Hi, I'd like us to make a hand-powered bench cutter for DIN rail. Panel builders and site electricians mostly saw their rail, which leaves burrs to file and steel chips inside the cabinet. They need one push, no chips and a square end on the piece they keep. The rail is the standard steel or aluminium top hat, IEC 60715 TH 35-7.5: 35 mm wide, 27 mm across the hat, 7.1 to 7.5 mm high and 1 mm thick. It has to take anything within that height tolerance.

It gets carried from van to bench to floor, so it must work where it's put down, with no mains and no bolting, and it mustn't tip when somebody leans on it. Keep it under 600 mm long, 100 mm wide and 6 kg, with the handle held down for carrying. Nobody should need more than 300 N (about 30 kg) on the handle, even when the blades have gone dull. The handle should come back up on its own, and there must be at least 25 mm for fingers under the grip at the bottom of the push.

Think of fifty cuts a day for five years, in a dry workshop or on an indoor site. The blades must come out for regrinding with ordinary hand tools. We may sell a length stop later, so leave somewhere to fix one. We expect to sell about 1,500 a year. It's a mid-priced trade tool: cost matters, but it has to feel solid. How it's made, and by whom, is up to you.

**Design reasoning**

## What the rail asks of the tool

Unfolded, the rail is about 48 mm wide and 1 mm thick. At a shear strength of 300 MPa, cutting it all at once takes 48 × 300 = 14 kN. An edge that cuts a little at a time should need 3.4 to 4.6 kN, an estimate to be tested. I design for 7 kN at the rail, to allow for dull edges.

With 300 N at the hand and 80% efficiency, 7 kN needs a force ratio of 7,000 / (300 × 0.8) = 29:1. A second load case is a full 300 N push against a blocked die.

## Parting a hat without crushing it

No chips means shearing, and a hat section must be held on both sides while it is sheared. So two dies with hat-shaped slots lie face to face, and one moves.

| Choice | Worked at the brief's limits | Verdict |
|---|---|---|
| Moving die drops straight | The upright webs stay open until it has dropped the slot's full 7.9 mm; it also needs guides | Loses |
| Moving die swings on a bolt | Also moves sideways, so the webs close; about 6.5 mm of travel at the rail's centre | Chosen |
| Plain lever pressing on the die, 242.5 mm arm, 43.4° swing | 184 mm of hand travel / 6.5 mm = 28:1 throughout; 7 kN takes about 310 N from first touch | Loses |
| Same lever with links and a rocker | About 40:1 early, 35:1 in mid-stroke, 11:1 at the end | Chosen |
| Base ending behind the lever's pivot, about 200 mm long | The hand pushes 150 mm beyond it: 45 Nm against some 5 Nm of weight | Tips |
| Base reaching under the hand, 500 mm long | A full push square to the raised handle aims about 100 mm behind it: 21 Nm against some 16 Nm of weight | Tips |
| Base reaching past the hand, 590 mm long | The grip's centre stays 348 to 424 mm from its front; the same push gives 3 Nm against some 20 Nm | Chosen |

A longer plain lever would win back the force, but with more hand travel.

## The slots and the swing

The fixed die's slot is 1.6 mm wide, which leaves 0.3 mm on each side of the rail. Rails 7.1 and 7.5 mm high both pass the fixed die with 0.4 mm of total play in height. A tongue on the fixed die enters the hat and guides it in.

The moving die turns 7.4° about an 8 mm shoulder bolt. Its slot roof rises 3° both ways from the web furthest from the bolt, so the cut starts there and spreads. This bends the end in the moving die a little, so the length to keep belongs on the fixed side.

Both dies are 13 mm thick, but a recess shortens each slot to 7 mm. The slots can then be milled with a 1.5 mm cutter before hardening, without wire erosion.

## Force where the cut needs it

The lever pulls two links, the links turn a rocker, and its nose presses the die 76.5 mm from the bolt. The rail's centre is at 50 mm, which adds 76.5 / 50 = 1.5 times.

In mid-stroke the links' line passes 12.7 mm from the lever's pivot. A full push therefore puts 300 × 242.5 / 12.7 = 5.7 kN in them. The nose sees up to about 7.7 kN, or some 2,500 MPa of contact on its 7.5 mm radius, so the rocker is hardened.

A spring under the moving die opens the slots and lifts the handle. It gives 87 N with the handle up and 179 N with it down. Its wire reaches about 890 MPa.

## Keeping the faces 0.1 mm apart

The holder's wall backs the fixed die, and a plate behind the moving die takes the side thrust. The holder's two locating faces are 26.1 mm apart: 13 + 0.1 + 13. On the bolt, washers, dies, gap and shims add up to its 30 mm shoulder, so the nut can be tight while the die still turns. Each washer may be 0.2 mm off, so the shims must be picked to the measured stack.

## Carrying the load into the bed

The rocker's pin pulls up and back on two 10 mm stands. In mid-stroke each takes 4.4 kN up and 2.7 kN back, 63.5 mm above the bed. That puts about 5 kN on its front M6 screw. The front two pairs of screws bear on the 6 mm bed, not on the 2.5 mm base.

The pin itself carries up to 11.3 kN, early in a full push. Spread evenly over rocker and stands, that bends it with 11,300 × (5.8 + 4 × 0.25 + 2 × 10) / 8 = 38 Nm, or about 770 MPa. Plain C45 can yield from about 350 MPa, so this pin is 42CrMo4, hardened and tempered to 40 HRC, which yields at some 1,100 MPa.

The forked lever posts take up to 2.8 kN each at 30 mm, or 84 Nm at the foot. Their M12 studs clamp bed and base together. Everything is stacked about the centreline, so the 90 mm base is the widest part. Thick steel is kept to the head, to save weight.

## Pieces and how they are made

At 1,500 a year, I use laser cutting, bar work and stock sizes, which need no press tools or casting patterns. Only the grip gets a mould.

| Pieces | Material | Process |
|---|---|---|
| Base | S355 | Laser, four bends, powder coat |
| Bed | S355 | Laser, reamed, powder coat |
| Die holder | S355 | Milled from square bar; both gap faces in one set-up |
| Dies | Tool steel O1 | Milled soft, hardened, ground |
| Back plate | C45 | Laser, drilled, ground |
| Stands | S355 | Laser, feet milled, pin holes reamed as a pair |
| Rocker | 42CrMo4 | Laser, hardened, bores ground |
| Links, lever bars | C45 | Laser, drilled; links hardened |
| Lever posts | 42CrMo4 | Turned and slit from tempered hexagon bar |
| Handle block | C45 | Milled from bar |
| Handle tube | S235 | Stock tube, end turned, coated |
| Grip, foot strips | NBR | Grip moulded, strips cut |
| Rocker pin | 42CrMo4 | Turned, hardened and tempered, ground |
| Other pins | C45 | Turned, zinc plated |
| Stop post | 11SMnPb30 | Turned |
| Spring | Spring steel | Coiled |

Screws, nuts, washers, dowels, the handle's cross pin, E-clips, shims, label, and the elastic cord with its clip and end cap are bought.

## Putting it together

1. Dowel and screw the stands to the bed, then fix bed, holder and stop post to the base.
2. Bolt the dies together with their shims, lower them over the spring, and screw on the fixed die and back plate.
3. Pin the links to the rocker, press the die down, and pin the rocker between the stands.
4. Build up the handle, set the posts, and pin the lever bars and links.
5. Tighten the block's bolts and the posts' nuts only once the pins have lined everything up.
6. Add cord, feet and label. The pins, nose and die faces are greased as they go in.

## Check against the brief

- **Rail and height tolerance:** met, 0.4 mm of play at both limits; aluminium shears more easily than the steel reckoned with.
- **One push, no chips, square end:** the die passes right through the rail in one stroke, and shearing makes no chips; the end's finish is to be tested. Squareness isn't shown: 0.6 mm of side play over 20 mm of guide lets the rail lie 1.7° askew, or 1 mm across its width, so a longer guide on the holder must be worked out.
- **300 N:** missed in part. A sharp steel cut should take about 120 to 165 N in mid-stroke. A dull one at 7 kN takes about 220 N early and 250 N in mid-stroke, but would pass 300 N if it resisted that hard further down. Before release the links and rocker must be re-proportioned, and the handle lengthened, to hold 31:1 until the rail has parted, as the spring adds up to 285 N to the 7 kN; the lengths have to be worked out, and some of the early advantage goes.
- **No bolting, no tipping:** met for a downward push. A full push square to the raised handle doesn't tip the tool either: it aims 14 mm behind the feet, which gives 300 × cos 46.7° × 0.014 = 3 Nm, against 50 N × 0.4 m = 20 Nm of weight. But the need is missed for that push, as the tool can slide: it is driven back with 218 N while the feet bear 256 N, so they would need a friction of 0.85. Before release the raised handle must start lower, until the feet don't slip; the angle has to be worked out together with the handle's length, since a lower start costs hand travel that 31:1 needs, and a longer handle carries the push further back, so tipping has to be worked out again with it. Sideways, a full push leaning 12° does tip the raised tool: 300 × sin 12° × 0.234 = 15 Nm, against (300 × cos 12° + 50) × 0.04 = 14 Nm. The feet must stand wider as well as the handle start lower.
- **Size:** met, 590 × 90 mm against 600 × 100 mm.
- **Mass:** met, about 5.1 kg against 6 kg (base 1.5, bed 0.7, holder, dies and back plate 1.3, the rest 1.6).
- **Finger room:** met, 57 + 196 × sin 3.3° − 13.8 − 21 = 33 mm at the tightest end of the grip, against 25 mm.
- **Handle returns:** to be tested. The spring should have a third in hand before friction, but under a tenth at 80% efficiency, and frees a sticking die with only 140 to 285 N at the rail. A stronger one must be worked out together with the hand force.
- **62,500 cuts:** to be tested. The pins run without bushes; the rocker's is hardened, the others are only plated.
- **Dry indoor use:** met, the steel is painted, plated, blackened or greased, except for the small bare shims and dowels.
- **Regrinding:** met. Screws and E-clips release the dies with hex keys, a spanner and a screwdriver, and extra shims behind the fixed die and on the pivot restore the gap.
- **Carrying:** to be tested. An elastic loop goes over the grip and must hold it against the spring, about 179 × 80 / 50 / 11 = 26 N.
- **Length stop:** met, an M4 thread in the holder's end.
- **Price:** not costed. The holder is the first saving to look at: a casting with machined seats may cost less than milling from solid.

Two weak places still have to be worked out for a blocked push and for the tool's life: the moving die at its spring notch, 4 mm from the slot but only about 2 mm from the recess, and the post cheeks beside their pins (0.9 mm at the outer face).

The changes still needed before release aren't in the model yet: it has the present links, rocker, spring, feet, rail guide, handle length and raised angle.

design.py (build123d, millimetres) builds the pieces and their assembly, and ends with product, the parts list, where each made piece names the folder of its shop programs. Its other words: bodies: what moves as one, the first standing still; joins: how the copies of a body hold; joints: a tree, each at 0 in the pose drawn; holds_by: the pair that keeps a setting, or hand, or load; stops: copies that meet at the end of a range; loops: pins that close a linkage; followers: pushed along until they touch; springs: their two ends; cables: drawn only; order: each copy with the way it comes from, and how far; show: about six seconds of the product at work; yearly: how many are made in a year; spec: the ratings, loads, sizes and flows of such a product.

FILE: design.py
"""Bench cutter for 35 mm DIN rail. The lever pulls two links, the links turn a rocker,
and the rocker's nose swings one profiled die past the other."""
from math import atan2, cos, degrees, dist, radians, sin, tan

from build123d import *


PLAY = 0.25  # beside each plate that swings; it covers the tolerance of rolled stock
CUT_FORCE, HAND_FORCE = 7000, 300  # newtons: a steel rail under the raked edge when it is dull, and a full push

# Base and bed
BASE_L, BASE_W, BASE_H, BASE_T, BEND_R, LIP = 590, 90, 18, 2.5, 2.5, 10
FOOT_L, FOOT_W, FOOT_T, FOOT_Y = 574, 5, 3, 37.5
BED_X, BED_L, BED_W, BED_T, BED_R, BED_EDGE = 4, 192, 82, 6, 6, 1.5
DECK_Z = FOOT_T + BASE_H
BED_Z = DECK_Z + BED_T
STOP_X, STOP_D, STOP_H, STOP_TIP_D, STOP_TIP_H, STOP_CONE = 333, 13, 32, 9.5, 3, 1
LABEL_X, LABEL_L, LABEL_W, LABEL_T = 258, 78, 37, 0.2
CORD_X, CORD_D, CLAMP_REACH, CLAMP_W, CLAMP_T = 479, 2.5, 8, 10, 1.2
CLEARANCE, TAP_DRILL = {4: 4.5, 6: 6.6, 8: 9, 12: 13.5}, {4: 3.3, 6: 5, 8: 6.8}
WASHER_T = {4: 0.8, 6: 1.6, 8: 1.6, 12: 2.5}
HEAD_ACCESS = 12  # holes in the base round the screws that bear on the bed
TAP_DEPTH, DRILL_DEPTH = 14, 17  # blind threads

# Rail: IEC 60715 TH 35-7.5, at the middle of its height of 7.1 to 7.5
RAIL_W, RAIL_H, RAIL_HAT, RAIL_T, RAIL_PLAY = 35, 7.3, 27, 1, 0.3
SLOT_W = RAIL_T + 2 * RAIL_PLAY  # milled with round ends, not wire-cut
TONGUE_W, TONGUE_H = RAIL_HAT - 2 * (RAIL_T + RAIL_PLAY), RAIL_H - RAIL_T
TONGUE_R, ROOT_R = 0.6, 2.1  # they clear the rail's bends

# Dies; places on them count from the lower front corner
DIE_X, DIE_Z, SHEAR_Y = 9, 45, -4
DIE_L, DIE_T, DIE_CORNER, DIE_GAP = 100, 13, 0.8, 0.1
DIE_FRONT, DIE_BACK = SHEAR_Y - DIE_T, SHEAR_Y + DIE_GAP + DIE_T
FIXED, MOVING = 1, -1  # the side of its shear face on which each die lies
DIE_H = {FIXED: 40, MOVING: 40.8}
DIE_UP, DIE_DOWN = -2.7, 4.7  # degrees from flush with the fixed die: the slots line up, and have wholly passed each other
PIVOT, PIVOT_D, PIVOT_L, PIVOT_THREAD = (10, 8), 8, 30, 11  # ISO 7379 shoulder screw
SHIM_D, SHIMS = 14, (0.5, 0.2)  # DIN 988: they fill the shoulder up to the gap, so the nut seats on it
SLOT_AT, RECESS_W, RECESS_DEPTH, RECESS_R = (60, 17), 40, 6, 1
RAKE = {FIXED: 0, MOVING: 3}  # degrees: the roof rises both ways from the rear web, and cuts a little at a time
DROP = {FIXED: 0, MOVING: 0.5}  # the floor that doesn't cut lies lower, so the rail's end passes it
DIE_SCREWS = [(37.5, 10.5), (75.5, 10.5)]
MARK_H, MARK_D, MARK_DEPTH = 10, 1.5, 0.5  # a dimple in each die's front end
HEEL_ANGLE = 5.5  # the moving die's underside rises from the pivot and clears the holder
SEAT_X, SEAT_W, SEAT_H = 90, 14, 16  # a notch in it for the spring that opens the dies and lifts the handle
SPRING_D, SPRING_WIRE, SPRING_COILS, SPRING_FREE, SPRING_ROOM = 12.5, 1.9, 12.5, 53.5, 13  # wire to EN 10270-1 SH
SPRING_Y = DIE_BACK - DIE_T / 2

# Die holder
HOLDER_L, HOLDER_H, HOLDER_T, HOLDER_R, HOLDER_EDGE = 98, 35, 13, 2, 1.5
LEDGE_W, LEDGE_H, NOTCH_R = 4, DIE_Z - BED_Z, 8.5
HOLDER_Y = DIE_FRONT + LEDGE_W
SILL_FROM, SILL_W = 24, DIE_BACK - HOLDER_Y  # the ledge runs on under both dies, and its width sets their gap
HOLDER_SCREWS = [(20, HOLDER_T / 2), (90, HOLDER_T / 2), (54, DIE_T / 2 - SILL_W)]  # two under the wall, one under the sill
END_SCREW_H, END_SCREW_IN = 14, 3.5

# Back plate: its two ears take the moving die's side thrust, and the offcut leaves between them
BACK_H, BACK_T, BACK_R, WINDOW_W, WINDOW_FROM = 49, 9.8, 4, 42, 23
BACK_SCREWS = [(34, 10), (74, 10)]

# Linkage: centres as (x, z). Pins, nose and die faces are greased
LEVER_AT, ROCKER_AT, TAIL_AT, NOSE_X = (181.5, 57), (126, 90.5), (165.5, 65), 95.5
LEVER_ANGLE, LEVER_UP, LEVER_DOWN = 25, -21.7, 21.7  # in mid-stroke
PIN_D, PIN_PLAY, PIN_END, PIN_CHAMFER = 8, 0.05, 3, 0.5
GROOVE_D, GROOVE_W, CLIP_D, CLIP_T = 7, 0.95, 14, 0.9  # DIN 6799 size 7
ROCKER_T, NOSE_R, HUB_R, TAIL_R, THROAT = 5.8, 7.5, 14.5, 10, (-13, -1)
BELLY, BELLY_R = (-8, -13), 4  # the rocker's underside
STAND_X, STAND_T, STAND_R = 112, 10, 2
STAND_OUTLINE = [(0, 0), (52, 0), (52, 13), (20, 72.5), (6, 72.5), (0, 66.5)]  # the slope stops the links with the dies open
STAND_PIN = (ROCKER_AT[0] - STAND_X, ROCKER_AT[1] - BED_Z)
STAND_SCREWS, DOWEL_X, DOWEL_D, DOWEL_L, DOWEL_DEPTH = (6, 21, 44), 33, 4, 16, 11
STAND_Y = ROCKER_T / 2 + PLAY + STAND_T / 2

# Lever; places on it count from its pivot
BAR_W, BAR_T, LINK_T, LINK_PIN, BOLT_AT, BOLT_HOLE = 16, 4, 2.5, 117, 137.5, 8.4
BLOCK_FROM, BLOCK_TO, BLOCK_W, BLOCK_H, BLOCK_CHAMFER, CHAMFER_FROM = 109, 172, 30, 25, 5, 151
SLIT_W, SLIT_TO = LINK_T + 2 * PLAY, 129
LINK_Y = ROCKER_T / 2 + PLAY + LINK_T / 2
TUBE_FROM, TUBE_L, TUBE_D, TUBE_WALL, SOCKET_D = 149, 135, 22, 2, 21  # precision tube
SPIGOT_D, SPIGOT_L, SPIGOT_LEAD = SOCKET_D + 0.05, 24, 0.5  # the tube's turned end is pressed into the socket
CROSS_AT, CROSS_D, CROSS_L = 162, 5, 28
GRIP_FROM, GRIP_L, GRIP_STRETCH, GRIP_END_R = 196, 93, 1, 6
GRIP_BORE, GRIP_DEPTH = TUBE_D - GRIP_STRETCH, TUBE_FROM + TUBE_L - GRIP_FROM
GRIP_PROFILE = [(0, 13.8), (15, 13.5), (60, 15), (GRIP_L, 13.5)]  # (along, radius)
RINGS, RING_R = [*range(6, 15, 3), *range(67, 86, 3)], 0.6
POST_AF, POST_H, POST_CHAMFER, FORK_W, FORK_DEPTH = 17, 40, 2, BAR_T + 2 * PLAY, 19
POST_Y, POST_PIN = (BLOCK_W + BAR_T) / 2, LEVER_AT[1] - BED_Z
STUD_D, STUD_PITCH, STUD_L, STUD_PLAY = 12, 1.75, 24, 0.03  # M12, plain where it fits the bed

# Each pin's length between its clips
ROCKER_GRIP, TAIL_GRIP = 2 * (STAND_Y + PLAY) + STAND_T, 2 * (LINK_Y + PLAY) + LINK_T
POST_GRIP, BLOCK_GRIP = POST_AF + PLAY, BLOCK_W + 2 * (BAR_T + PLAY)

# Fastenings from below. The most loaded screws bear on the bed; the others also hold the base
UNDER_HOLDER = [(DIE_X + x, HOLDER_Y - z) for x, z in HOLDER_SCREWS]
UNDER_STANDS, DOWELS = [[(STAND_X + x, y) for x in row for y in (-STAND_Y, STAND_Y)] for row in (STAND_SCREWS, [DOWEL_X])]
BED_SCREWS, BASE_SCREWS = UNDER_STANDS[:4], UNDER_HOLDER + UNDER_STANDS[4:]
POSTS, CLAMP_SCREW = [(LEVER_AT[0], y) for y in (-POST_Y, POST_Y)], (CORD_X + CLAMP_REACH, 0)

PIVOT_AT = (DIE_X + PIVOT[0], DIE_Z + PIVOT[1])
SLOT_PLACE = {FIXED: Pos(SLOT_AT), MOVING: Pos(PIVOT) * Rot(0, 0, DIE_UP) * Pos(Vector(SLOT_AT) - Vector(PIVOT))}
SPRING_AT, SPRING_L = (DIE_X + SEAT_X, SPRING_Y), DIE_Z + SEAT_H - DECK_Z
LINK_AT = (LEVER_AT[0] + LINK_PIN * cos(radians(LEVER_ANGLE)), LEVER_AT[1] + LINK_PIN * sin(radians(LEVER_ANGLE)))
LINK_L = dist(TAIL_AT, LINK_AT)
LINK_ANGLE = degrees(atan2(LINK_AT[1] - TAIL_AT[1], LINK_AT[0] - TAIL_AT[0]))
NOSE = (NOSE_X - ROCKER_AT[0], DIE_Z + DIE_H[MOVING] + NOSE_R - ROCKER_AT[1])
TAIL = (TAIL_AT[0] - ROCKER_AT[0], TAIL_AT[1] - ROCKER_AT[1])

ABOVE = (Align.CENTER, Align.CENTER, Align.MIN)
BELOW = (Align.CENTER, Align.CENTER, Align.MAX)


def blind_thread(size):
    """The room of a tapped hole along +z, with the tap drill's hole and point beyond it."""
    core = TAP_DRILL[size] / 2
    with BuildPart(mode=Mode.PRIVATE) as hole:
        Cylinder(size / 2, TAP_DEPTH, align=ABOVE)
        Cylinder(core, DRILL_DEPTH, align=ABOVE)
        with Locations((0, 0, DRILL_DEPTH)):
            Cone(core, 0, core / tan(radians(59)), align=ABOVE)
    return hole.part


def tangent(a, radius_a, b, radius_b):
    """The ends of the line that touches two circles, on the left of the way from a to b."""
    along = (Vector(b) - Vector(a)).normalized()
    lean = (radius_a - radius_b) / dist(a, b)
    out = along * lean + along.rotate(Axis.Z, 90) * (1 - lean ** 2) ** 0.5
    return Vector(a) + out * radius_a, Vector(b) + out * radius_b


def make_base():
    with BuildPart() as base:
        with BuildSketch(Plane.YZ):
            with Locations((0, BASE_H / 2)):
                RectangleRounded(BASE_W, BASE_H, BEND_R + BASE_T)
                RectangleRounded(BASE_W - 2 * BASE_T, BASE_H - 2 * BASE_T, BEND_R, mode=Mode.SUBTRACT)
            Rectangle(BASE_W - 2 * LIP, BASE_H, mode=Mode.SUBTRACT)
        extrude(amount=BASE_L)
        for d, places in ((CLEARANCE[4], [CLAMP_SCREW]), (CLEARANCE[6], [*BASE_SCREWS, (STOP_X, 0)]),
                          (HEAD_ACCESS, BED_SCREWS), (CLEARANCE[STUD_D], POSTS)):
            with Locations(*places):
                Hole(d / 2)
    return base.part


def make_foot_strip():
    with BuildPart() as strip:
        Box(FOOT_L, FOOT_W, FOOT_T, align=ABOVE)
    return strip.part


def bed_outline():
    with BuildSketch(mode=Mode.PRIVATE) as outline:
        with Locations((BED_X + BED_L / 2, 0)):
            RectangleRounded(BED_L, BED_W, BED_R)
        with Locations(*BED_SCREWS, *BASE_SCREWS):
            Circle(CLEARANCE[6] / 2, mode=Mode.SUBTRACT)
        with Locations(SPRING_AT):
            Circle(SPRING_ROOM / 2, mode=Mode.SUBTRACT)
    return outline.face()


def make_bed():
    with BuildPart() as bed:
        extrude(bed_outline(), BED_T)
        fillet(bed.faces().sort_by(Axis.Z)[-1].outer_wire().edges(), BED_EDGE)
        with Locations(*POSTS):
            Hole(STUD_D / 2)
        with Locations(*DOWELS):
            Hole(DOWEL_D / 2)
    return bed.part


def holder_outline():
    with BuildSketch(mode=Mode.PRIVATE) as outline:
        Rectangle(HOLDER_L, HOLDER_H, align=Align.MIN)
        with Locations((PIVOT[0] + NOTCH_R, LEDGE_H + PIVOT[1] - NOTCH_R)):
            RectangleRounded(HOLDER_H, HOLDER_H, NOTCH_R, align=(Align.MAX, Align.MIN), mode=Mode.SUBTRACT)
        fillet(outline.vertices().group_by(Axis.Y)[-1] + outline.vertices().group_by(Axis.X)[0].sort_by(Axis.Y)[1:], HOLDER_R)
    return outline.face()


def make_die_holder():
    with BuildPart() as holder:
        extrude(holder_outline(), HOLDER_T)
        fillet(holder.edges().group_by(Axis.Z)[-1].sort_by(Axis.Y)[1:], HOLDER_EDGE)
        with Locations((0, LEDGE_H)):  # the fixed die stands on this ledge
            Box(HOLDER_L, HOLDER_H, LEDGE_W, align=Align.MIN, mode=Mode.SUBTRACT)
            with Locations(*DIE_SCREWS):
                Hole(CLEARANCE[6] / 2)
        with Locations((SILL_FROM, 0, -SILL_W)):
            Box(HOLDER_L - SILL_FROM, LEDGE_H, SILL_W, align=Align.MIN)
        with Locations((SEAT_X - SPRING_ROOM / 2, 0, -SILL_W)):  # guides the spring
            Box(SPRING_ROOM, LEDGE_H, SPRING_ROOM, align=Align.MIN, mode=Mode.SUBTRACT)
        with Locations(*[(x, y, -SILL_W) for x, y in BACK_SCREWS]):
            add(blind_thread(8), mode=Mode.SUBTRACT)
        with Locations(*[(x, 0, z) for x, z in HOLDER_SCREWS]):
            add(blind_thread(6), rotation=(-90, 0, 0), mode=Mode.SUBTRACT)
        with Locations((0, END_SCREW_H, END_SCREW_IN)):
            add(blind_thread(4), rotation=(0, 90, 0), mode=Mode.SUBTRACT)
    return holder.part


def make_back_plate():
    with BuildPart() as plate:
        with BuildSketch() as outline:
            with Locations((SILL_FROM, 0)):
                Rectangle(HOLDER_L - SILL_FROM, BACK_H, align=Align.MIN)
            with Locations((SLOT_AT[0], WINDOW_FROM)):
                Rectangle(WINDOW_W, BACK_H, align=ABOVE[1:], mode=Mode.SUBTRACT)
            fillet(outline.vertices(), BACK_R)
        extrude(amount=BACK_T / 2, both=True)
        with Locations(*BACK_SCREWS):
            Hole(CLEARANCE[8] / 2)
    return plate.part


def hat_line(out, rake=0):
    """A line that runs over the tongue at this distance, from one edge of the rail to the other."""
    web, low, high = TONGUE_W / 2 + out, out, TONGUE_H + out
    corners = [(-RAIL_W / 2, low), (-web, low), (-web, high), (web, high), (web, low), (RAIL_W / 2, low)]
    with BuildLine(mode=Mode.PRIVATE) as hat:
        Polyline([(x, y + abs(x - web) * tan(radians(rake))) for x, y in corners])
        bends = hat.vertices().sort_by(Axis.X)[1:-1].sort_by(Axis.Y)
        for bend, radius in zip(bends, 2 * [ROOT_R - out] + 2 * [TONGUE_R + out]):
            fillet(hat.vertices().sort_by_distance(bend)[0], radius)
    return hat.wire()


def slot_outline(side):
    floor, roof = hat_line(-DROP[side]), hat_line(SLOT_W, RAKE[side])
    with BuildSketch(mode=Mode.PRIVATE) as slot:
        with BuildLine():
            add([floor, roof])
            for end, way in ((0, -1), (-1, 1)):
                TangentArc([line.vertices().sort_by(Axis.X)[end] for line in (floor, roof)], tangent=(way, 0))
        make_face()
    return SLOT_PLACE[side] * slot.face()


def die_outline(side):
    with BuildSketch(mode=Mode.PRIVATE) as outline:
        Rectangle(DIE_L, DIE_H[side], align=Align.MIN)
        chamfer(outline.vertices(), DIE_CORNER)
    return outline.face()


def recess_outline(side):
    """The recess leaves the tongue standing, which leads the rail into the slot."""
    with BuildSketch(mode=Mode.PRIVATE) as recess:
        with Locations((0, -DROP[side])):
            Rectangle(RECESS_W + 2 * DROP[side], DIE_H[side] - SLOT_AT[1] + 2 * RECESS_DEPTH, align=ABOVE[1:])
            Rectangle(TONGUE_W - 2 * DROP[side], TONGUE_H, align=ABOVE[1:], mode=Mode.SUBTRACT)
        fillet(recess.vertices().group_by(Axis.Y)[1], TONGUE_R - DROP[side])
        fillet(recess.vertices().group_by(Axis.Y)[0], ROOT_R + DROP[side])
    return SLOT_PLACE[side] * recess.face()


def die_blank(side):
    """What both dies share. The shear face is z = 0, and the die lies on this side of it."""
    outward = (0, 0, side)
    with BuildPart(mode=Mode.PRIVATE) as die:
        extrude(die_outline(side), DIE_T, outward)
        extrude(slot_outline(side), DIE_T - RECESS_DEPTH + RECESS_R, outward, mode=Mode.SUBTRACT)
        with BuildPart(mode=Mode.SUBTRACT):  # the recess, with round corners for the quench
            with BuildSketch(SLOT_PLACE[side] * Plane.XZ.location), Locations((0, side * DIE_T)):
                RectangleRounded(RECESS_W + 2 * DROP[side], 2 * RECESS_DEPTH, RECESS_R)
            extrude(amount=DIE_H[side], both=True)
            extrude(recess_outline(side), DIE_T, outward, mode=Mode.INTERSECT)
        with Locations(PIVOT):
            Hole(PIVOT_D / 2)
        with Locations(Plane.ZY), Locations((side * DIE_T / 2, MARK_H)):
            Hole(MARK_D / 2, MARK_DEPTH)
    return die.part


def make_fixed_die():
    with BuildPart() as die:
        add(die_blank(FIXED))
        with Locations(*DIE_SCREWS):
            Hole(6 / 2)  # M6
    return die.part


def make_moving_die():
    with BuildPart() as die:
        add(die_blank(MOVING))
        with BuildSketch():
            with Locations((PIVOT[0], 0)):
                Rectangle(DIE_L, SEAT_H, rotation=HEEL_ANGLE, align=(Align.MIN, Align.MAX))
            with Locations((SEAT_X, 0)):
                RectangleRounded(SEAT_W, 2 * SEAT_H, RECESS_R)
        extrude(amount=-DIE_T, mode=Mode.SUBTRACT)
    return die.part


def make_spring():
    return ring(SPRING_D - 2 * SPRING_WIRE, SPRING_D, SPRING_L)


def make_stand():
    with BuildPart() as stand:
        with BuildSketch() as outline:
            Polygon(*STAND_OUTLINE, align=None)
            fillet(outline.vertices().sort_by(Axis.Y)[2:], STAND_R)
        extrude(amount=STAND_T / 2, both=True)
        with Locations(STAND_PIN):
            Hole(PIN_D / 2)
        with Locations(*[(x, 0) for x in STAND_SCREWS]):
            add(blind_thread(6), rotation=(-90, 0, 0), mode=Mode.SUBTRACT)
        with Locations(Plane.XZ), Locations((DOWEL_X, 0)):
            Hole(DOWEL_D / 2, DOWEL_DEPTH)
    return stand.part


def make_rocker():
    hub = (0, 0)
    with BuildPart() as rocker:
        with BuildSketch() as outline:
            with BuildLine():
                jaw = Line(*tangent(THROAT, 0, NOSE, NOSE_R))
                brow = Line(*tangent(NOSE, NOSE_R, hub, HUB_R))
                back = Line(*tangent(hub, HUB_R, TAIL, TAIL_R))
                belly = Line(*tangent(TAIL, TAIL_R, BELLY, 0))
                Line(belly @ 1, THROAT)
                for before, after in ((jaw, brow), (brow, back), (back, belly)):
                    TangentArc(before @ 1, after @ 0, tangent=before % 1)
            make_face()
            fillet(outline.vertices().sort_by_distance(THROAT)[:2], BELLY_R)
        extrude(amount=ROCKER_T / 2, both=True)
        with Locations(hub, TAIL):
            Hole(PIN_D / 2)
    return rocker.part


def flat_bar(length, thickness, holes):
    """A round-ended bar with holes as (place, diameter)."""
    with BuildPart() as bar:
        with BuildSketch(), Locations((length / 2, 0)):
            SlotCenterToCenter(length, BAR_W)
        extrude(amount=thickness / 2, both=True)
        for x, d in holes:
            with Locations((x, 0)):
                Hole(d / 2)
    return bar.part


def make_link():
    return flat_bar(LINK_L, LINK_T, [(0, PIN_D), (LINK_L, PIN_D)])


def make_lever_bar():
    return flat_bar(BOLT_AT, BAR_T, [(0, PIN_D), (LINK_PIN, PIN_D), (BOLT_AT, BOLT_HOLE)])


def make_lever_post():
    corner = POST_AF / 2 / cos(radians(30))
    with BuildPart() as post:
        Cylinder(corner, POST_H, align=ABOVE)
        chamfer(post.edges().sort_by(Axis.Z)[-1], POST_CHAMFER)
        with BuildSketch():
            RegularPolygon(corner, 6)
        extrude(amount=POST_H, mode=Mode.INTERSECT)
        with Locations((0, 0, POST_H)):
            Box(2 * POST_AF, FORK_W, FORK_DEPTH, align=BELOW, mode=Mode.SUBTRACT)
        with Locations(Plane.XZ), Locations((0, POST_PIN)):
            Hole(PIN_D / 2)
        Cylinder((STUD_D - STUD_PLAY) / 2, BED_T, align=BELOW)
        with Locations((0, 0, -BED_T)):
            Cylinder(STUD_D / 2, STUD_L - BED_T, align=BELOW)
        chamfer(post.edges().sort_by(Axis.Z)[0], STUD_D / 10)
    return post.part

def make_handle_block():
    """It lies along x, which counts from the lever's pivot."""
    with BuildPart() as block:
        with Locations(((BLOCK_FROM + BLOCK_TO) / 2, 0)):
            Box(BLOCK_TO - BLOCK_FROM, BLOCK_W, BLOCK_H)
        chamfer(block.edges().filter_by(Axis.Y).group_by(Axis.X)[0], BLOCK_CHAMFER)
        with BuildPart(mode=Mode.SUBTRACT):  # stopped chamfers round the socket
            with BuildSketch(Plane.YZ.offset(CHAMFER_FROM)), GridLocations(BLOCK_W, BLOCK_H, 2, 2):
                RegularPolygon(BLOCK_CHAMFER, 4)
            extrude(amount=BLOCK_TO - CHAMFER_FROM)
            with Locations(Rot(0, 0, 0), Rot(180, 0, 0)), Locations((CHAMFER_FROM, 0, BLOCK_H / 2)), GridLocations(0, BLOCK_W, 1, 2):
                Cone(0, BLOCK_CHAMFER, BLOCK_CHAMFER, align=BELOW)
        with Locations((BLOCK_FROM, -LINK_Y), (BLOCK_FROM, LINK_Y)):
            Box(2 * (SLIT_TO - BLOCK_FROM), SLIT_W, BLOCK_H, mode=Mode.SUBTRACT)
        for x, d in ((LINK_PIN, PIN_D), (BOLT_AT, 8), (CROSS_AT, CROSS_D)):  # pin, M8, spring pin
            with Locations(Plane.XZ), Locations((x, 0)):
                Hole(d / 2)
        with Locations(Plane.YZ.offset(BLOCK_TO)):
            Hole(SOCKET_D / 2, BLOCK_TO - TUBE_FROM)
    return block.part


def make_handle_tube():
    with BuildPart() as tube:
        with BuildSketch() as wall:
            with Locations((0, TUBE_D / 2 - TUBE_WALL)):
                Rectangle(TUBE_L, TUBE_WALL, align=Align.MIN)
            with Locations((0, SPIGOT_D / 2)):
                Rectangle(SPIGOT_L, TUBE_WALL, align=Align.MIN, mode=Mode.SUBTRACT)
            chamfer(wall.vertices().sort_by_distance((0, SPIGOT_D / 2))[0], SPIGOT_LEAD)
        revolve(axis=Axis.X)
        with Locations(Plane.XZ), Locations((CROSS_AT - TUBE_FROM, 0)):
            Hole(CROSS_D / 2)
    return tube.part

def grip_body():
    with BuildPart(mode=Mode.PRIVATE) as grip:
        with BuildSketch() as half:
            with BuildLine():
                side = Spline(*GRIP_PROFILE)
                Polyline(side @ 1, (GRIP_L, 0), (0, 0), side @ 0)
            make_face()
            fillet(half.vertices().sort_by_distance(side @ 1)[0], GRIP_END_R)
            fillet(half.vertices().sort_by_distance(side @ 0)[0], RING_R)
            with Locations(*[side @ (x / GRIP_L) for x in RINGS]):
                Circle(RING_R, mode=Mode.SUBTRACT)
        revolve(axis=Axis.X)
    return grip.part


def make_grip():
    with BuildPart() as grip:
        add(grip_body())
        with Locations(Plane.ZY):
            Hole(GRIP_BORE / 2, GRIP_DEPTH)
    return grip.part


def clip_pin(grip):
    """A pin with an E-clip groove at each end of its grip."""
    with BuildPart() as pin:
        with BuildSketch(Plane.XZ) as half:
            Rectangle((PIN_D - PIN_PLAY) / 2, grip + 2 * PIN_END, align=(Align.MIN, Align.CENTER))
            chamfer(half.vertices().group_by(Axis.X)[-1], PIN_CHAMFER)
            with Locations((GROOVE_D / 2, 0)), GridLocations(0, grip + GROOVE_W, 1, 2):
                Rectangle(PIN_D, GROOVE_W, align=(Align.MIN, Align.CENTER), mode=Mode.SUBTRACT)
        revolve(axis=Axis.Z)
    return pin.part


def make_rocker_pin():
    return clip_pin(ROCKER_GRIP)


def make_tail_pin():
    return clip_pin(TAIL_GRIP)


def make_post_pin():
    return clip_pin(POST_GRIP)


def make_block_pin():
    return clip_pin(BLOCK_GRIP)


def make_stop_post():
    with BuildPart() as post:
        Cylinder(STOP_D / 2, STOP_H - STOP_TIP_H - STOP_CONE, align=ABOVE)
        with Locations((0, 0, STOP_H - STOP_TIP_H)):
            Cone(STOP_D / 2, STOP_TIP_D / 2, STOP_CONE, align=BELOW)
            Cylinder(STOP_TIP_D / 2, STOP_TIP_H, align=ABOVE)
        add(blind_thread(6), mode=Mode.SUBTRACT)
    return post.part


# Bought parts

def ring(bore, outside, height):
    with BuildPart() as piece:
        Cylinder(outside / 2, height, align=ABOVE)
        Hole(bore / 2)
    return piece.part


def make_cap_screw(size, length, head_d, head_h, key, shoulder=None):
    with BuildPart() as screw:
        Cylinder(head_d / 2, head_h, align=ABOVE)
        fillet(screw.edges().sort_by(Axis.Z)[-1], head_d / 10)
        with BuildSketch(Plane.XY.offset(head_h)):
            RegularPolygon(key / 2, 6, major_radius=False)
        extrude(amount=-0.55 * head_h, mode=Mode.SUBTRACT)
        Cylinder(size / 2, length, align=BELOW)
        if shoulder:
            Cylinder((PIVOT_D - PIN_PLAY) / 2, shoulder, align=BELOW)
    return screw.part


def make_pan_screw(length):
    with BuildPart() as screw:
        Cylinder(8 / 2, 3.1, align=ABOVE)
        fillet(screw.edges().sort_by(Axis.Z)[-1], 1.7)
        with BuildSketch(Plane.XY.offset(3.1)):
            Rectangle(4.4, 1)
            Rectangle(1, 4.4)
        extrude(amount=-2, mode=Mode.SUBTRACT)
        Cylinder(4 / 2, length, align=BELOW)
    return screw.part


def hexagon(across_flats, height):
    corner = across_flats / 2 / cos(radians(30))
    with BuildPart(mode=Mode.PRIVATE) as head:
        Cylinder(corner, height, align=ABOVE)
        chamfer(head.edges().filter_by(GeomType.CIRCLE), 0.06 * across_flats)
        with BuildSketch():
            RegularPolygon(corner, 6)
        extrude(amount=height, mode=Mode.INTERSECT)
    return head.part


def make_block_bolt():
    with BuildPart() as bolt:
        add(hexagon(13, 5.3))
        Cylinder(8 / 2, 16, align=BELOW)
    return bolt.part


def make_nut(size, across_flats, height, collar=None):
    with BuildPart() as nut:
        add(hexagon(across_flats, height))
        if collar:
            Cylinder(0.45 * across_flats, collar, align=ABOVE)
        Hole(size / 2)
    return nut.part


def make_dowel():
    with BuildPart() as dowel:
        Cylinder(DOWEL_D / 2, DOWEL_L, align=ABOVE)
        chamfer(dowel.edges().filter_by(GeomType.CIRCLE), DOWEL_D / 10)
    return dowel.part


def make_e_clip():
    with BuildPart() as clip:
        with BuildSketch():
            Circle(CLIP_D / 2)
            Circle(4.7, mode=Mode.SUBTRACT)
            with PolarLocations(4.5, 3, start_angle=65, angular_range=345):
                Rectangle(3, 2.5)
            Circle(GROOVE_D / 2, mode=Mode.SUBTRACT)
            Polygon((0, -2.4), (7, -4), (7, 4), (0, 2.4), align=None, mode=Mode.SUBTRACT)
        extrude(amount=CLIP_T)
    return clip.part


def make_cord_clamp():
    eye = CORD_D / 2 + CLAMP_T
    with BuildPart() as clamp:
        with BuildSketch(Plane.XZ):
            Rectangle(CLAMP_REACH + CLAMP_W / 2, 2 * CLAMP_T, align=Align.MIN)
            with Locations((0, eye)):
                Circle(eye)
                Circle(CORD_D / 2, mode=Mode.SUBTRACT)
        extrude(amount=CLAMP_W / 2, both=True)
        with Locations((CLAMP_REACH, 0)):
            Hole(CLEARANCE[4] / 2)
    return clamp.part


def make_cord_end():
    with BuildPart() as end:
        Cone(2.3, 3.2, 10)
        fillet(end.edges().sort_by(Axis.Z)[-1], 1)
        Cylinder(0.7 * CORD_D, 10, align=BELOW, mode=Mode.SUBTRACT)
    return end.part


def make_label():
    with BuildPart() as label:
        Box(LABEL_L, LABEL_W, LABEL_T, align=ABOVE)
    return label.part


def point(centre, y=0):
    return [centre[0], y, centre[1]]


def on_die(place):
    return DIE_X + place[0], DIE_Z + place[1]


def near(centre, y=0, turn=0):
    """Stands a piece up at (x, z), with its own z toward the near side."""
    return Location(tuple(point(centre, y)), (90, 0, turn))


def far(centre, y=0, turn=0):
    """The same, with its own z toward the far side."""
    return Location(tuple(point(centre, y)), (-90, 0, -turn))


def copies(name, first, last):
    return [f"{name}-{n}" for n in range(first, last + 1)]


def put(names, way, travel=40):
    return {"put": [names] if isinstance(names, str) else names, "from": way, "travel": travel}


PINS = [(ROCKER_AT, 0, ROCKER_GRIP), (LEVER_AT, -POST_Y, POST_GRIP), (LEVER_AT, POST_Y, POST_GRIP),
        (TAIL_AT, 0, TAIL_GRIP), (LINK_AT, 0, BLOCK_GRIP)]
CLIP_TURNS = [60, 60, 60, 60, -60]  # where each pin's clips open
PIVOT_Y = DIE_FRONT - WASHER_T[8]
# The end screw clamps only its washer
END_SCREW = Location((DIE_X, HOLDER_Y - END_SCREW_IN, BED_Z + END_SCREW_H), (0, -90, 0))
CORD_Z, CORD_END = DECK_Z + CLAMP_T + CORD_D / 2, (CORD_X, -18, 44.5)
UP, DOWN, NEAR, FAR, FRONT = [0, 0, 1], [0, 0, -1], [0, -1, 0], [0, 1, 0], [-1, 0, 0]
ALONG_LEVER = [cos(radians(LEVER_ANGLE)), 0, sin(radians(LEVER_ANGLE))]

if __name__ == "__main__":
    lever = Location(tuple(point(LEVER_AT)), (0, -LEVER_ANGLE, 0))
    under_deck = Location((0, 0, DECK_Z - BASE_T), (180, 0, 0))
    under_bed = Location((0, 0, DECK_Z), (180, 0, 0))
    strip, dowel, stand, link, bar = make_foot_strip(), make_dowel(), make_stand(), make_link(), make_lever_bar()
    post, post_pin, e_clip, bolt = make_lever_post(), make_post_pin(), make_e_clip(), make_block_bolt()
    screw_4, screw_6, bed_screw = make_pan_screw(12), make_cap_screw(6, 20, 10, 6, 5), make_cap_screw(6, 16, 10, 6, 5)
    washer_12, post_nut, back_screw = ring(13, 24, WASHER_T[12]), make_nut(12, 18, 10.8), make_cap_screw(8, 20, 13, 8, 6)
    washer_4, washer_6, washer_8 = ring(4.3, 9, WASHER_T[4]), ring(6.4, 12, WASHER_T[6]), ring(8.4, 16, WASHER_T[8])
    assembly = Compound(children=[
        Location((0, 0, FOOT_T)) * make_base(),  # Base-1
        *[Location((BASE_L / 2, y, 0)) * strip for y in (-FOOT_Y, FOOT_Y)],  # Foot strip
        Location((0, 0, DECK_Z)) * make_bed(),  # Bed-1
        near((DIE_X, BED_Z), HOLDER_Y) * make_die_holder(),  # Die holder-1
        near((DIE_X, DIE_Z), SHEAR_Y) * make_fixed_die(),  # Fixed die-1
        near((DIE_X, DIE_Z), SHEAR_Y + DIE_GAP) * make_moving_die(),  # Moving die-1
        near((DIE_X, BED_Z), DIE_BACK + BACK_T / 2) * make_back_plate(),  # Back plate-1
        Location((*SPRING_AT, DECK_Z)) * make_spring(),  # Spring-1
        *[near((STAND_X, BED_Z), y) * stand for y in (-STAND_Y, STAND_Y)],  # Stand
        near(ROCKER_AT) * make_rocker(),  # Rocker-1
        *[near(TAIL_AT, y, LINK_ANGLE) * link for y in (-LINK_Y, LINK_Y)],  # Link
        *[Location((x, y, BED_Z)) * post for x, y in POSTS],  # Lever post
        *[near(LEVER_AT, y, LEVER_ANGLE) * bar for y in (-POST_Y, POST_Y)],  # Lever bar
        lever * make_handle_block(),  # Handle block-1
        lever * Location((TUBE_FROM, 0, 0)) * make_handle_tube(),  # Handle tube-1
        lever * Location((GRIP_FROM, 0, 0)) * make_grip(),  # Grip-1
        near(ROCKER_AT) * make_rocker_pin(),  # Rocker pin-1
        near(TAIL_AT) * make_tail_pin(),  # Tail pin-1
        *[near(LEVER_AT, y) * post_pin for y in (-POST_Y, POST_Y)],  # Post pin
        near(LINK_AT) * make_block_pin(),  # Block pin-1
        Location((STOP_X, 0, DECK_Z)) * make_stop_post(),  # Stop post-1
        *[side(at, y, turn) * Location((0, 0, grip / 2)) * e_clip
          for (at, y, grip), turn in zip(PINS, CLIP_TURNS) for side in (near, far)],  # E-clip
        near(PIVOT_AT, PIVOT_Y) * make_cap_screw(6, PIVOT_L + PIVOT_THREAD, 13, 5.5, 4, shoulder=PIVOT_L),  # Pivot bolt-1
        near(PIVOT_AT, DIE_FRONT) * washer_8,  # Pivot washer-1
        far(PIVOT_AT, DIE_BACK) * washer_8,  # Pivot washer-2
        far(PIVOT_AT, DIE_BACK + WASHER_T[8]) * ring(PIVOT_D, SHIM_D, SHIMS[0]),  # Thick shim-1
        far(PIVOT_AT, DIE_BACK + WASHER_T[8] + SHIMS[0]) * ring(PIVOT_D, SHIM_D, SHIMS[1]),  # Thin shim-1
        far(PIVOT_AT, PIVOT_Y + PIVOT_L) * washer_6,  # Washer M6-1
        far(PIVOT_AT, PIVOT_Y + PIVOT_L + WASHER_T[6]) * make_nut(6, 10, 5.2, 7),  # Lock nut-1
        *[far((DIE_X + x, BED_Z + z), DIE_BACK + BACK_T) * back_screw for x, z in BACK_SCREWS],  # Back screw
        *[near(on_die(at), HOLDER_Y - HOLDER_T) * screw_6 for at in DIE_SCREWS],  # Screw M6
        *[Location(at) * under_deck * screw_6 for at in BASE_SCREWS],  # Screw M6
        *[Location(at) * under_bed * bed_screw for at in BED_SCREWS],  # Bed screw
        *[Location((x, y, DECK_Z)) * dowel for x, y in DOWELS],  # Dowel
        *[Location(at) * under_deck * washer_12 for at in POSTS],  # Washer M12
        *[Location((x, y, -WASHER_T[12])) * under_deck * post_nut for x, y in POSTS],  # Post nut
        Location((STOP_X, 0)) * under_deck * make_cap_screw(6, 12, 10, 6, 5),  # Stop screw-1
        *[lever * side((BOLT_AT, 0)) * Location((0, 0, BLOCK_W / 2 + BAR_T)) * washer_8 for side in (near, far)],  # Washer M8
        *[lever * side((BOLT_AT, 0)) * Location((0, 0, BLOCK_W / 2 + BAR_T + WASHER_T[8])) * bolt for side in (near, far)],  # Block bolt
        lever * near((CROSS_AT, 0), CROSS_L / 2) * ring(3, CROSS_D, CROSS_L),  # Cross pin-1
        END_SCREW * washer_4,  # Washer M4-1
        END_SCREW * Location((0, 0, WASHER_T[4])) * screw_4,  # Screw M4-1
        Location(CLAMP_SCREW) * under_deck * screw_4,  # Screw M4-2
        Location((*CLAMP_SCREW, DECK_Z + 2 * CLAMP_T)) * make_nut(4, 7, 3.2, 5),  # Nut M4-1
        Location((CORD_X, 0, DECK_Z)) * make_cord_clamp(),  # Cord clamp-1
        Location(CORD_END, (38, 0, 0)) * make_cord_end(),  # Cord end-1
        Location((LABEL_X, 0, DECK_Z)) * make_label(),  # Label-1
    ])


def made(folder, material, finish, **more):
    return {"folder": folder, "material": material, "finish": finish, **more}


def thread(male, start, end, d=6, pitch=1):
    return {"male": male, "d": d, "pitch": pitch, "from": start, "to": end}


def clips(pin):
    turn = radians(CLIP_TURNS[pin])
    return put(copies("E-clip", 2 * pin + 1, 2 * pin + 2), [-cos(turn), 0, -sin(turn)], 12)


BLACK, GROUND, ZINC, GREY = "blackened steel", "#66615c steel", "zinc steel", "#9fb0bc paint"
product = {
    "name": "DIN rail cutter",
    "yearly": 1500,
    "pieces": {
        "Base": made("base", "structural steel S355", "black paint"),  # the cold-forming grade S355MC
        "Foot strip": made("foot_strip", "rubber NBR", "black rubber"),
        "Bed": made("bed", "structural steel S355", GREY),
        "Die holder": made("die_holder", "structural steel S355", BLACK),
        "Fixed die": made("fixed_die", "tool steel O1", GROUND,
                          threads=[thread(False, [*at, 0], [*at, DIE_T]) for at in DIE_SCREWS]),
        "Moving die": made("moving_die", "tool steel O1", GROUND),
        "Back plate": made("back_plate", "steel C45", BLACK),
        "Spring": made("spring", "spring steel", BLACK),
        "Stand": made("stand", "structural steel S355", BLACK),
        "Rocker": made("rocker", "alloy steel 42CrMo4", BLACK),
        "Link": made("link", "steel C45", BLACK),
        "Lever post": made("lever_post", "alloy steel 42CrMo4", BLACK,  # the bar is sold quenched and tempered to 30 HRC
                           threads=[thread(True, [0, 0, -BED_T], [0, 0, -STUD_L], STUD_D, STUD_PITCH)]),
        "Lever bar": made("lever_bar", "steel C45", BLACK),
        "Handle block": made("handle_block", "steel C45", BLACK),
        "Handle tube": made("handle_tube", "mild steel S235", GREY),
        "Grip": made("grip", "rubber NBR", "black rubber"),
        "Rocker pin": made("rocker_pin", "alloy steel 42CrMo4", BLACK),  # hardened and tempered to 40 HRC, then ground
        "Tail pin": made("tail_pin", "steel C45", ZINC),
        "Post pin": made("post_pin", "steel C45", ZINC),
        "Block pin": made("block_pin", "steel C45", ZINC),
        "Stop post": made("stop_post", "free-cutting steel 11SMnPb30", BLACK),
        "E-clip": {"bought": "DIN6799 7", "finish": ZINC},
        "Pivot bolt": {"bought": "shoulder screw ISO 7379 8 x 30, M6", "material": "alloy steel 42CrMo4", "finish": BLACK,
                       "threads": [thread(True, [0, 0, -PIVOT_L], [0, 0, -PIVOT_L - PIVOT_THREAD])]},
        "Pivot washer": {"bought": "ISO7089 M8", "finish": BLACK},
        "Thick shim": {"bought": "shim ring DIN 988 8 x 14 x 0.5", "material": "steel DC01", "finish": "steel"},
        "Thin shim": {"bought": "shim ring DIN 988 8 x 14 x 0.2", "material": "steel DC01", "finish": "steel"},
        "Washer M6": {"bought": "ISO7089 M6"},
        "Lock nut": {"bought": "ISO7040 M6"},  # tightened against the bolt's shoulder
        "Screw M6": {"bought": "ISO4762 M6x20", "finish": ZINC},  # the socket screws are class 12.9 in zinc flake
        "Bed screw": {"bought": "ISO4762 M6x16", "finish": ZINC},
        "Dowel": {"bought": "hardened dowel pin ISO 8734 4 x 16", "material": "bearing steel 100Cr6", "finish": "steel"},
        "Back screw": {"bought": "ISO4762 M8x20", "finish": ZINC},
        "Washer M12": {"bought": "ISO7089 M12", "finish": ZINC},
        "Post nut": {"bought": "ISO4032 M12", "finish": ZINC},  # class 10, at 80 Nm with thread locker
        "Stop screw": {"bought": "ISO4762 M6x12", "finish": ZINC},
        "Washer M8": {"bought": "ISO7089 M8", "finish": ZINC},
        "Block bolt": {"bought": "ISO4017 M8x16", "finish": ZINC},  # class 10.9, set with thread locker
        "Cross pin": {"bought": "spring pin ISO 8752 5 x 28", "material": "spring steel", "finish": BLACK},
        "Washer M4": {"bought": "ISO7089 M4", "finish": ZINC},
        "Screw M4": {"bought": "ISO7045 M4x12", "finish": ZINC},
        "Nut M4": {"bought": "ISO10511 M4", "finish": ZINC},
        "Cord clamp": {"bought": "nylon P-clip 2.5 mm", "material": "PA6", "finish": "white plastic"},
        "Cord end": {"bought": "end cap for 2.5 mm elastic cord", "material": "PA6", "finish": "black plastic"},  # held by a knot
        "Label": {"bought": "self-adhesive label 78 x 37", "material": "PET", "finish": "white plastic"},
    },
    "bodies": {  # pins and their clips turn freely; each is counted with one body
        "frame": [],
        "lever": [*copies("Lever bar", 1, 2), "Handle block-1", "Handle tube-1", "Grip-1", "Cross pin-1", "Block pin-1",
                  *copies("Washer M8", 1, 2), *copies("Block bolt", 1, 2), *copies("E-clip", 9, 10)],
        "links": [*copies("Link", 1, 2), "Tail pin-1", *copies("E-clip", 7, 8)],
        "rocker": ["Rocker-1"],
        "die": ["Moving die-1"],
    },
    "joins": [["Foot strip-1", "Base-1", "glue"], ["Foot strip-2", "Base-1", "glue"], ["Label-1", "Base-1", "glue"],
              ["Grip-1", "Handle tube-1", "press"],  # the rubber is stretched over the tube
              ["Cross pin-1", "Handle block-1", "press"]],
    "joints": [
        {"name": "lever", "type": "hinge", "on": "frame", "moves": "lever", "at": point(LEVER_AT), "axis": FAR,
         "range": [LEVER_UP, LEVER_DOWN], "holds_by": "hand"},  # let go, the spring lifts it to its upper stop, where the slots line up
        {"name": "links", "type": "hinge", "on": "lever", "moves": "links", "at": point(LINK_AT), "axis": FAR},
        {"name": "rocker", "type": "hinge", "on": "frame", "moves": "rocker", "at": point(ROCKER_AT), "axis": FAR},
        {"name": "die", "type": "hinge", "on": "frame", "moves": "die", "at": point(PIVOT_AT, SPRING_Y), "axis": FAR,
         "range": [DIE_UP, HEEL_ANGLE]},
    ],
    "loops": [{"between": ["links", "rocker"], "at": point(TAIL_AT), "axis": FAR}],
    "followers": [{"joint": "die", "between": ["Moving die-1", "Rocker-1"], "toward": -1}],
    "stops": [{"joint": "lever", "at": LEVER_DOWN, "between": ["Handle block-1", "Stop post-1"]},
              {"joint": "lever", "at": LEVER_UP, "between": ["Link-1", "Stand-1"]}],
    "springs": [{"copy": "Spring-1", "from": ["frame", [*SPRING_AT, DECK_Z]], "to": ["die", [*SPRING_AT, DECK_Z + SPRING_L]]}],
    "cables": [{"d": CORD_D, "finish": "black rubber", "through": [
        ["frame", [CORD_X, y, z], [0, *way]] for y, z, way in (
            (*CORD_END[1:], (3, -4)), (-CLAMP_W / 2, CORD_Z, (1, 0)), (CLAMP_W / 2, CORD_Z, (1, 0)), (28, 36, (0, 1)),
            (21, 45, (-1, 0)), (0, 37.5, (-4, -1)), (-9, 37, (-1, 0)), (*CORD_END[1:], (-3, 4)))]}],

    "order": [
        {"put": ["Base-1"]},
        {"group": "head", "steps": [
            {"put": ["Bed-1"]}, put(copies("Dowel", 1, 2), UP),
            put(copies("Stand", 1, 2), UP), put(copies("Bed screw", 1, 4), DOWN)]},
        put("@head", UP), put(["Die holder-1", "Stop post-1"], UP),
        put([*copies("Screw M6", 3, 7), "Stop screw-1"], DOWN),
        put("Spring-1", UP),
        {"group": "dies", "steps": [
            {"put": ["Fixed die-1"]}, put("Moving die-1", FAR), put("Pivot washer-1", NEAR), put("Pivot bolt-1", NEAR),
            *[put(name, FAR) for name in ("Pivot washer-2", "Thick shim-1", "Thin shim-1", "Washer M6-1", "Lock nut-1")]]},
        put("@dies", UP, 60),
        put(copies("Screw M6", 1, 2), NEAR), put("Back plate-1", FAR), put(copies("Back screw", 1, 2), FAR),
        put("Washer M4-1", FRONT), put("Screw M4-1", FRONT),
        {"group": "linkage", "steps": [
            {"put": ["Rocker-1"]}, put("Link-1", NEAR), put("Link-2", FAR), put("Tail pin-1", NEAR), clips(3)]},
        put("@linkage", UP, 60), put("Rocker pin-1", NEAR), clips(0),
        {"group": "handle", "steps": [
            {"put": ["Handle block-1"]}, put("Handle tube-1", ALONG_LEVER), put("Cross pin-1", NEAR),
            put("Grip-1", ALONG_LEVER, GRIP_L)]},
        # The pins line up forks, bars and block before their bolts and nuts are tightened
        put(copies("Lever post", 1, 2), UP), put(copies("Lever bar", 1, 2), UP),
        put("Post pin-1", NEAR), clips(1), put("Post pin-2", FAR), clips(2),
        put("@handle", ALONG_LEVER), put("Block pin-1", NEAR, 50),
        put("Washer M8-1", NEAR), put("Block bolt-1", NEAR), put("Washer M8-2", FAR), put("Block bolt-2", FAR), clips(4),
        put(copies("Washer M12", 1, 2), DOWN), put(copies("Post nut", 1, 2), DOWN),
        put("Cord clamp-1", UP), put("Screw M4-2", DOWN), put("Nut M4-1", UP), put("Cord end-1", UP),
        put(copies("Foot strip", 1, 2), DOWN), put("Label-1", UP, 10),
    ],
    "show": [{"move": {"lever": LEVER_UP}, "seconds": 1}, {"move": {"lever": LEVER_DOWN}, "seconds": 2},
             {"move": {"lever": LEVER_UP}, "seconds": 2},
             {"move": {"lever": 0}, "seconds": 1}],
    "spec": {"size": [BASE_L, BASE_W, None],
             "work": [{"drive": "lever", "by": "arm", "out": "die", "travel": DIE_DOWN - DIE_UP, "newtons": CUT_FORCE * (SLOT_AT[0] - PIVOT[0])}],
             "loads": [{"joint": "lever", "newtons": HAND_FORCE}]},
}
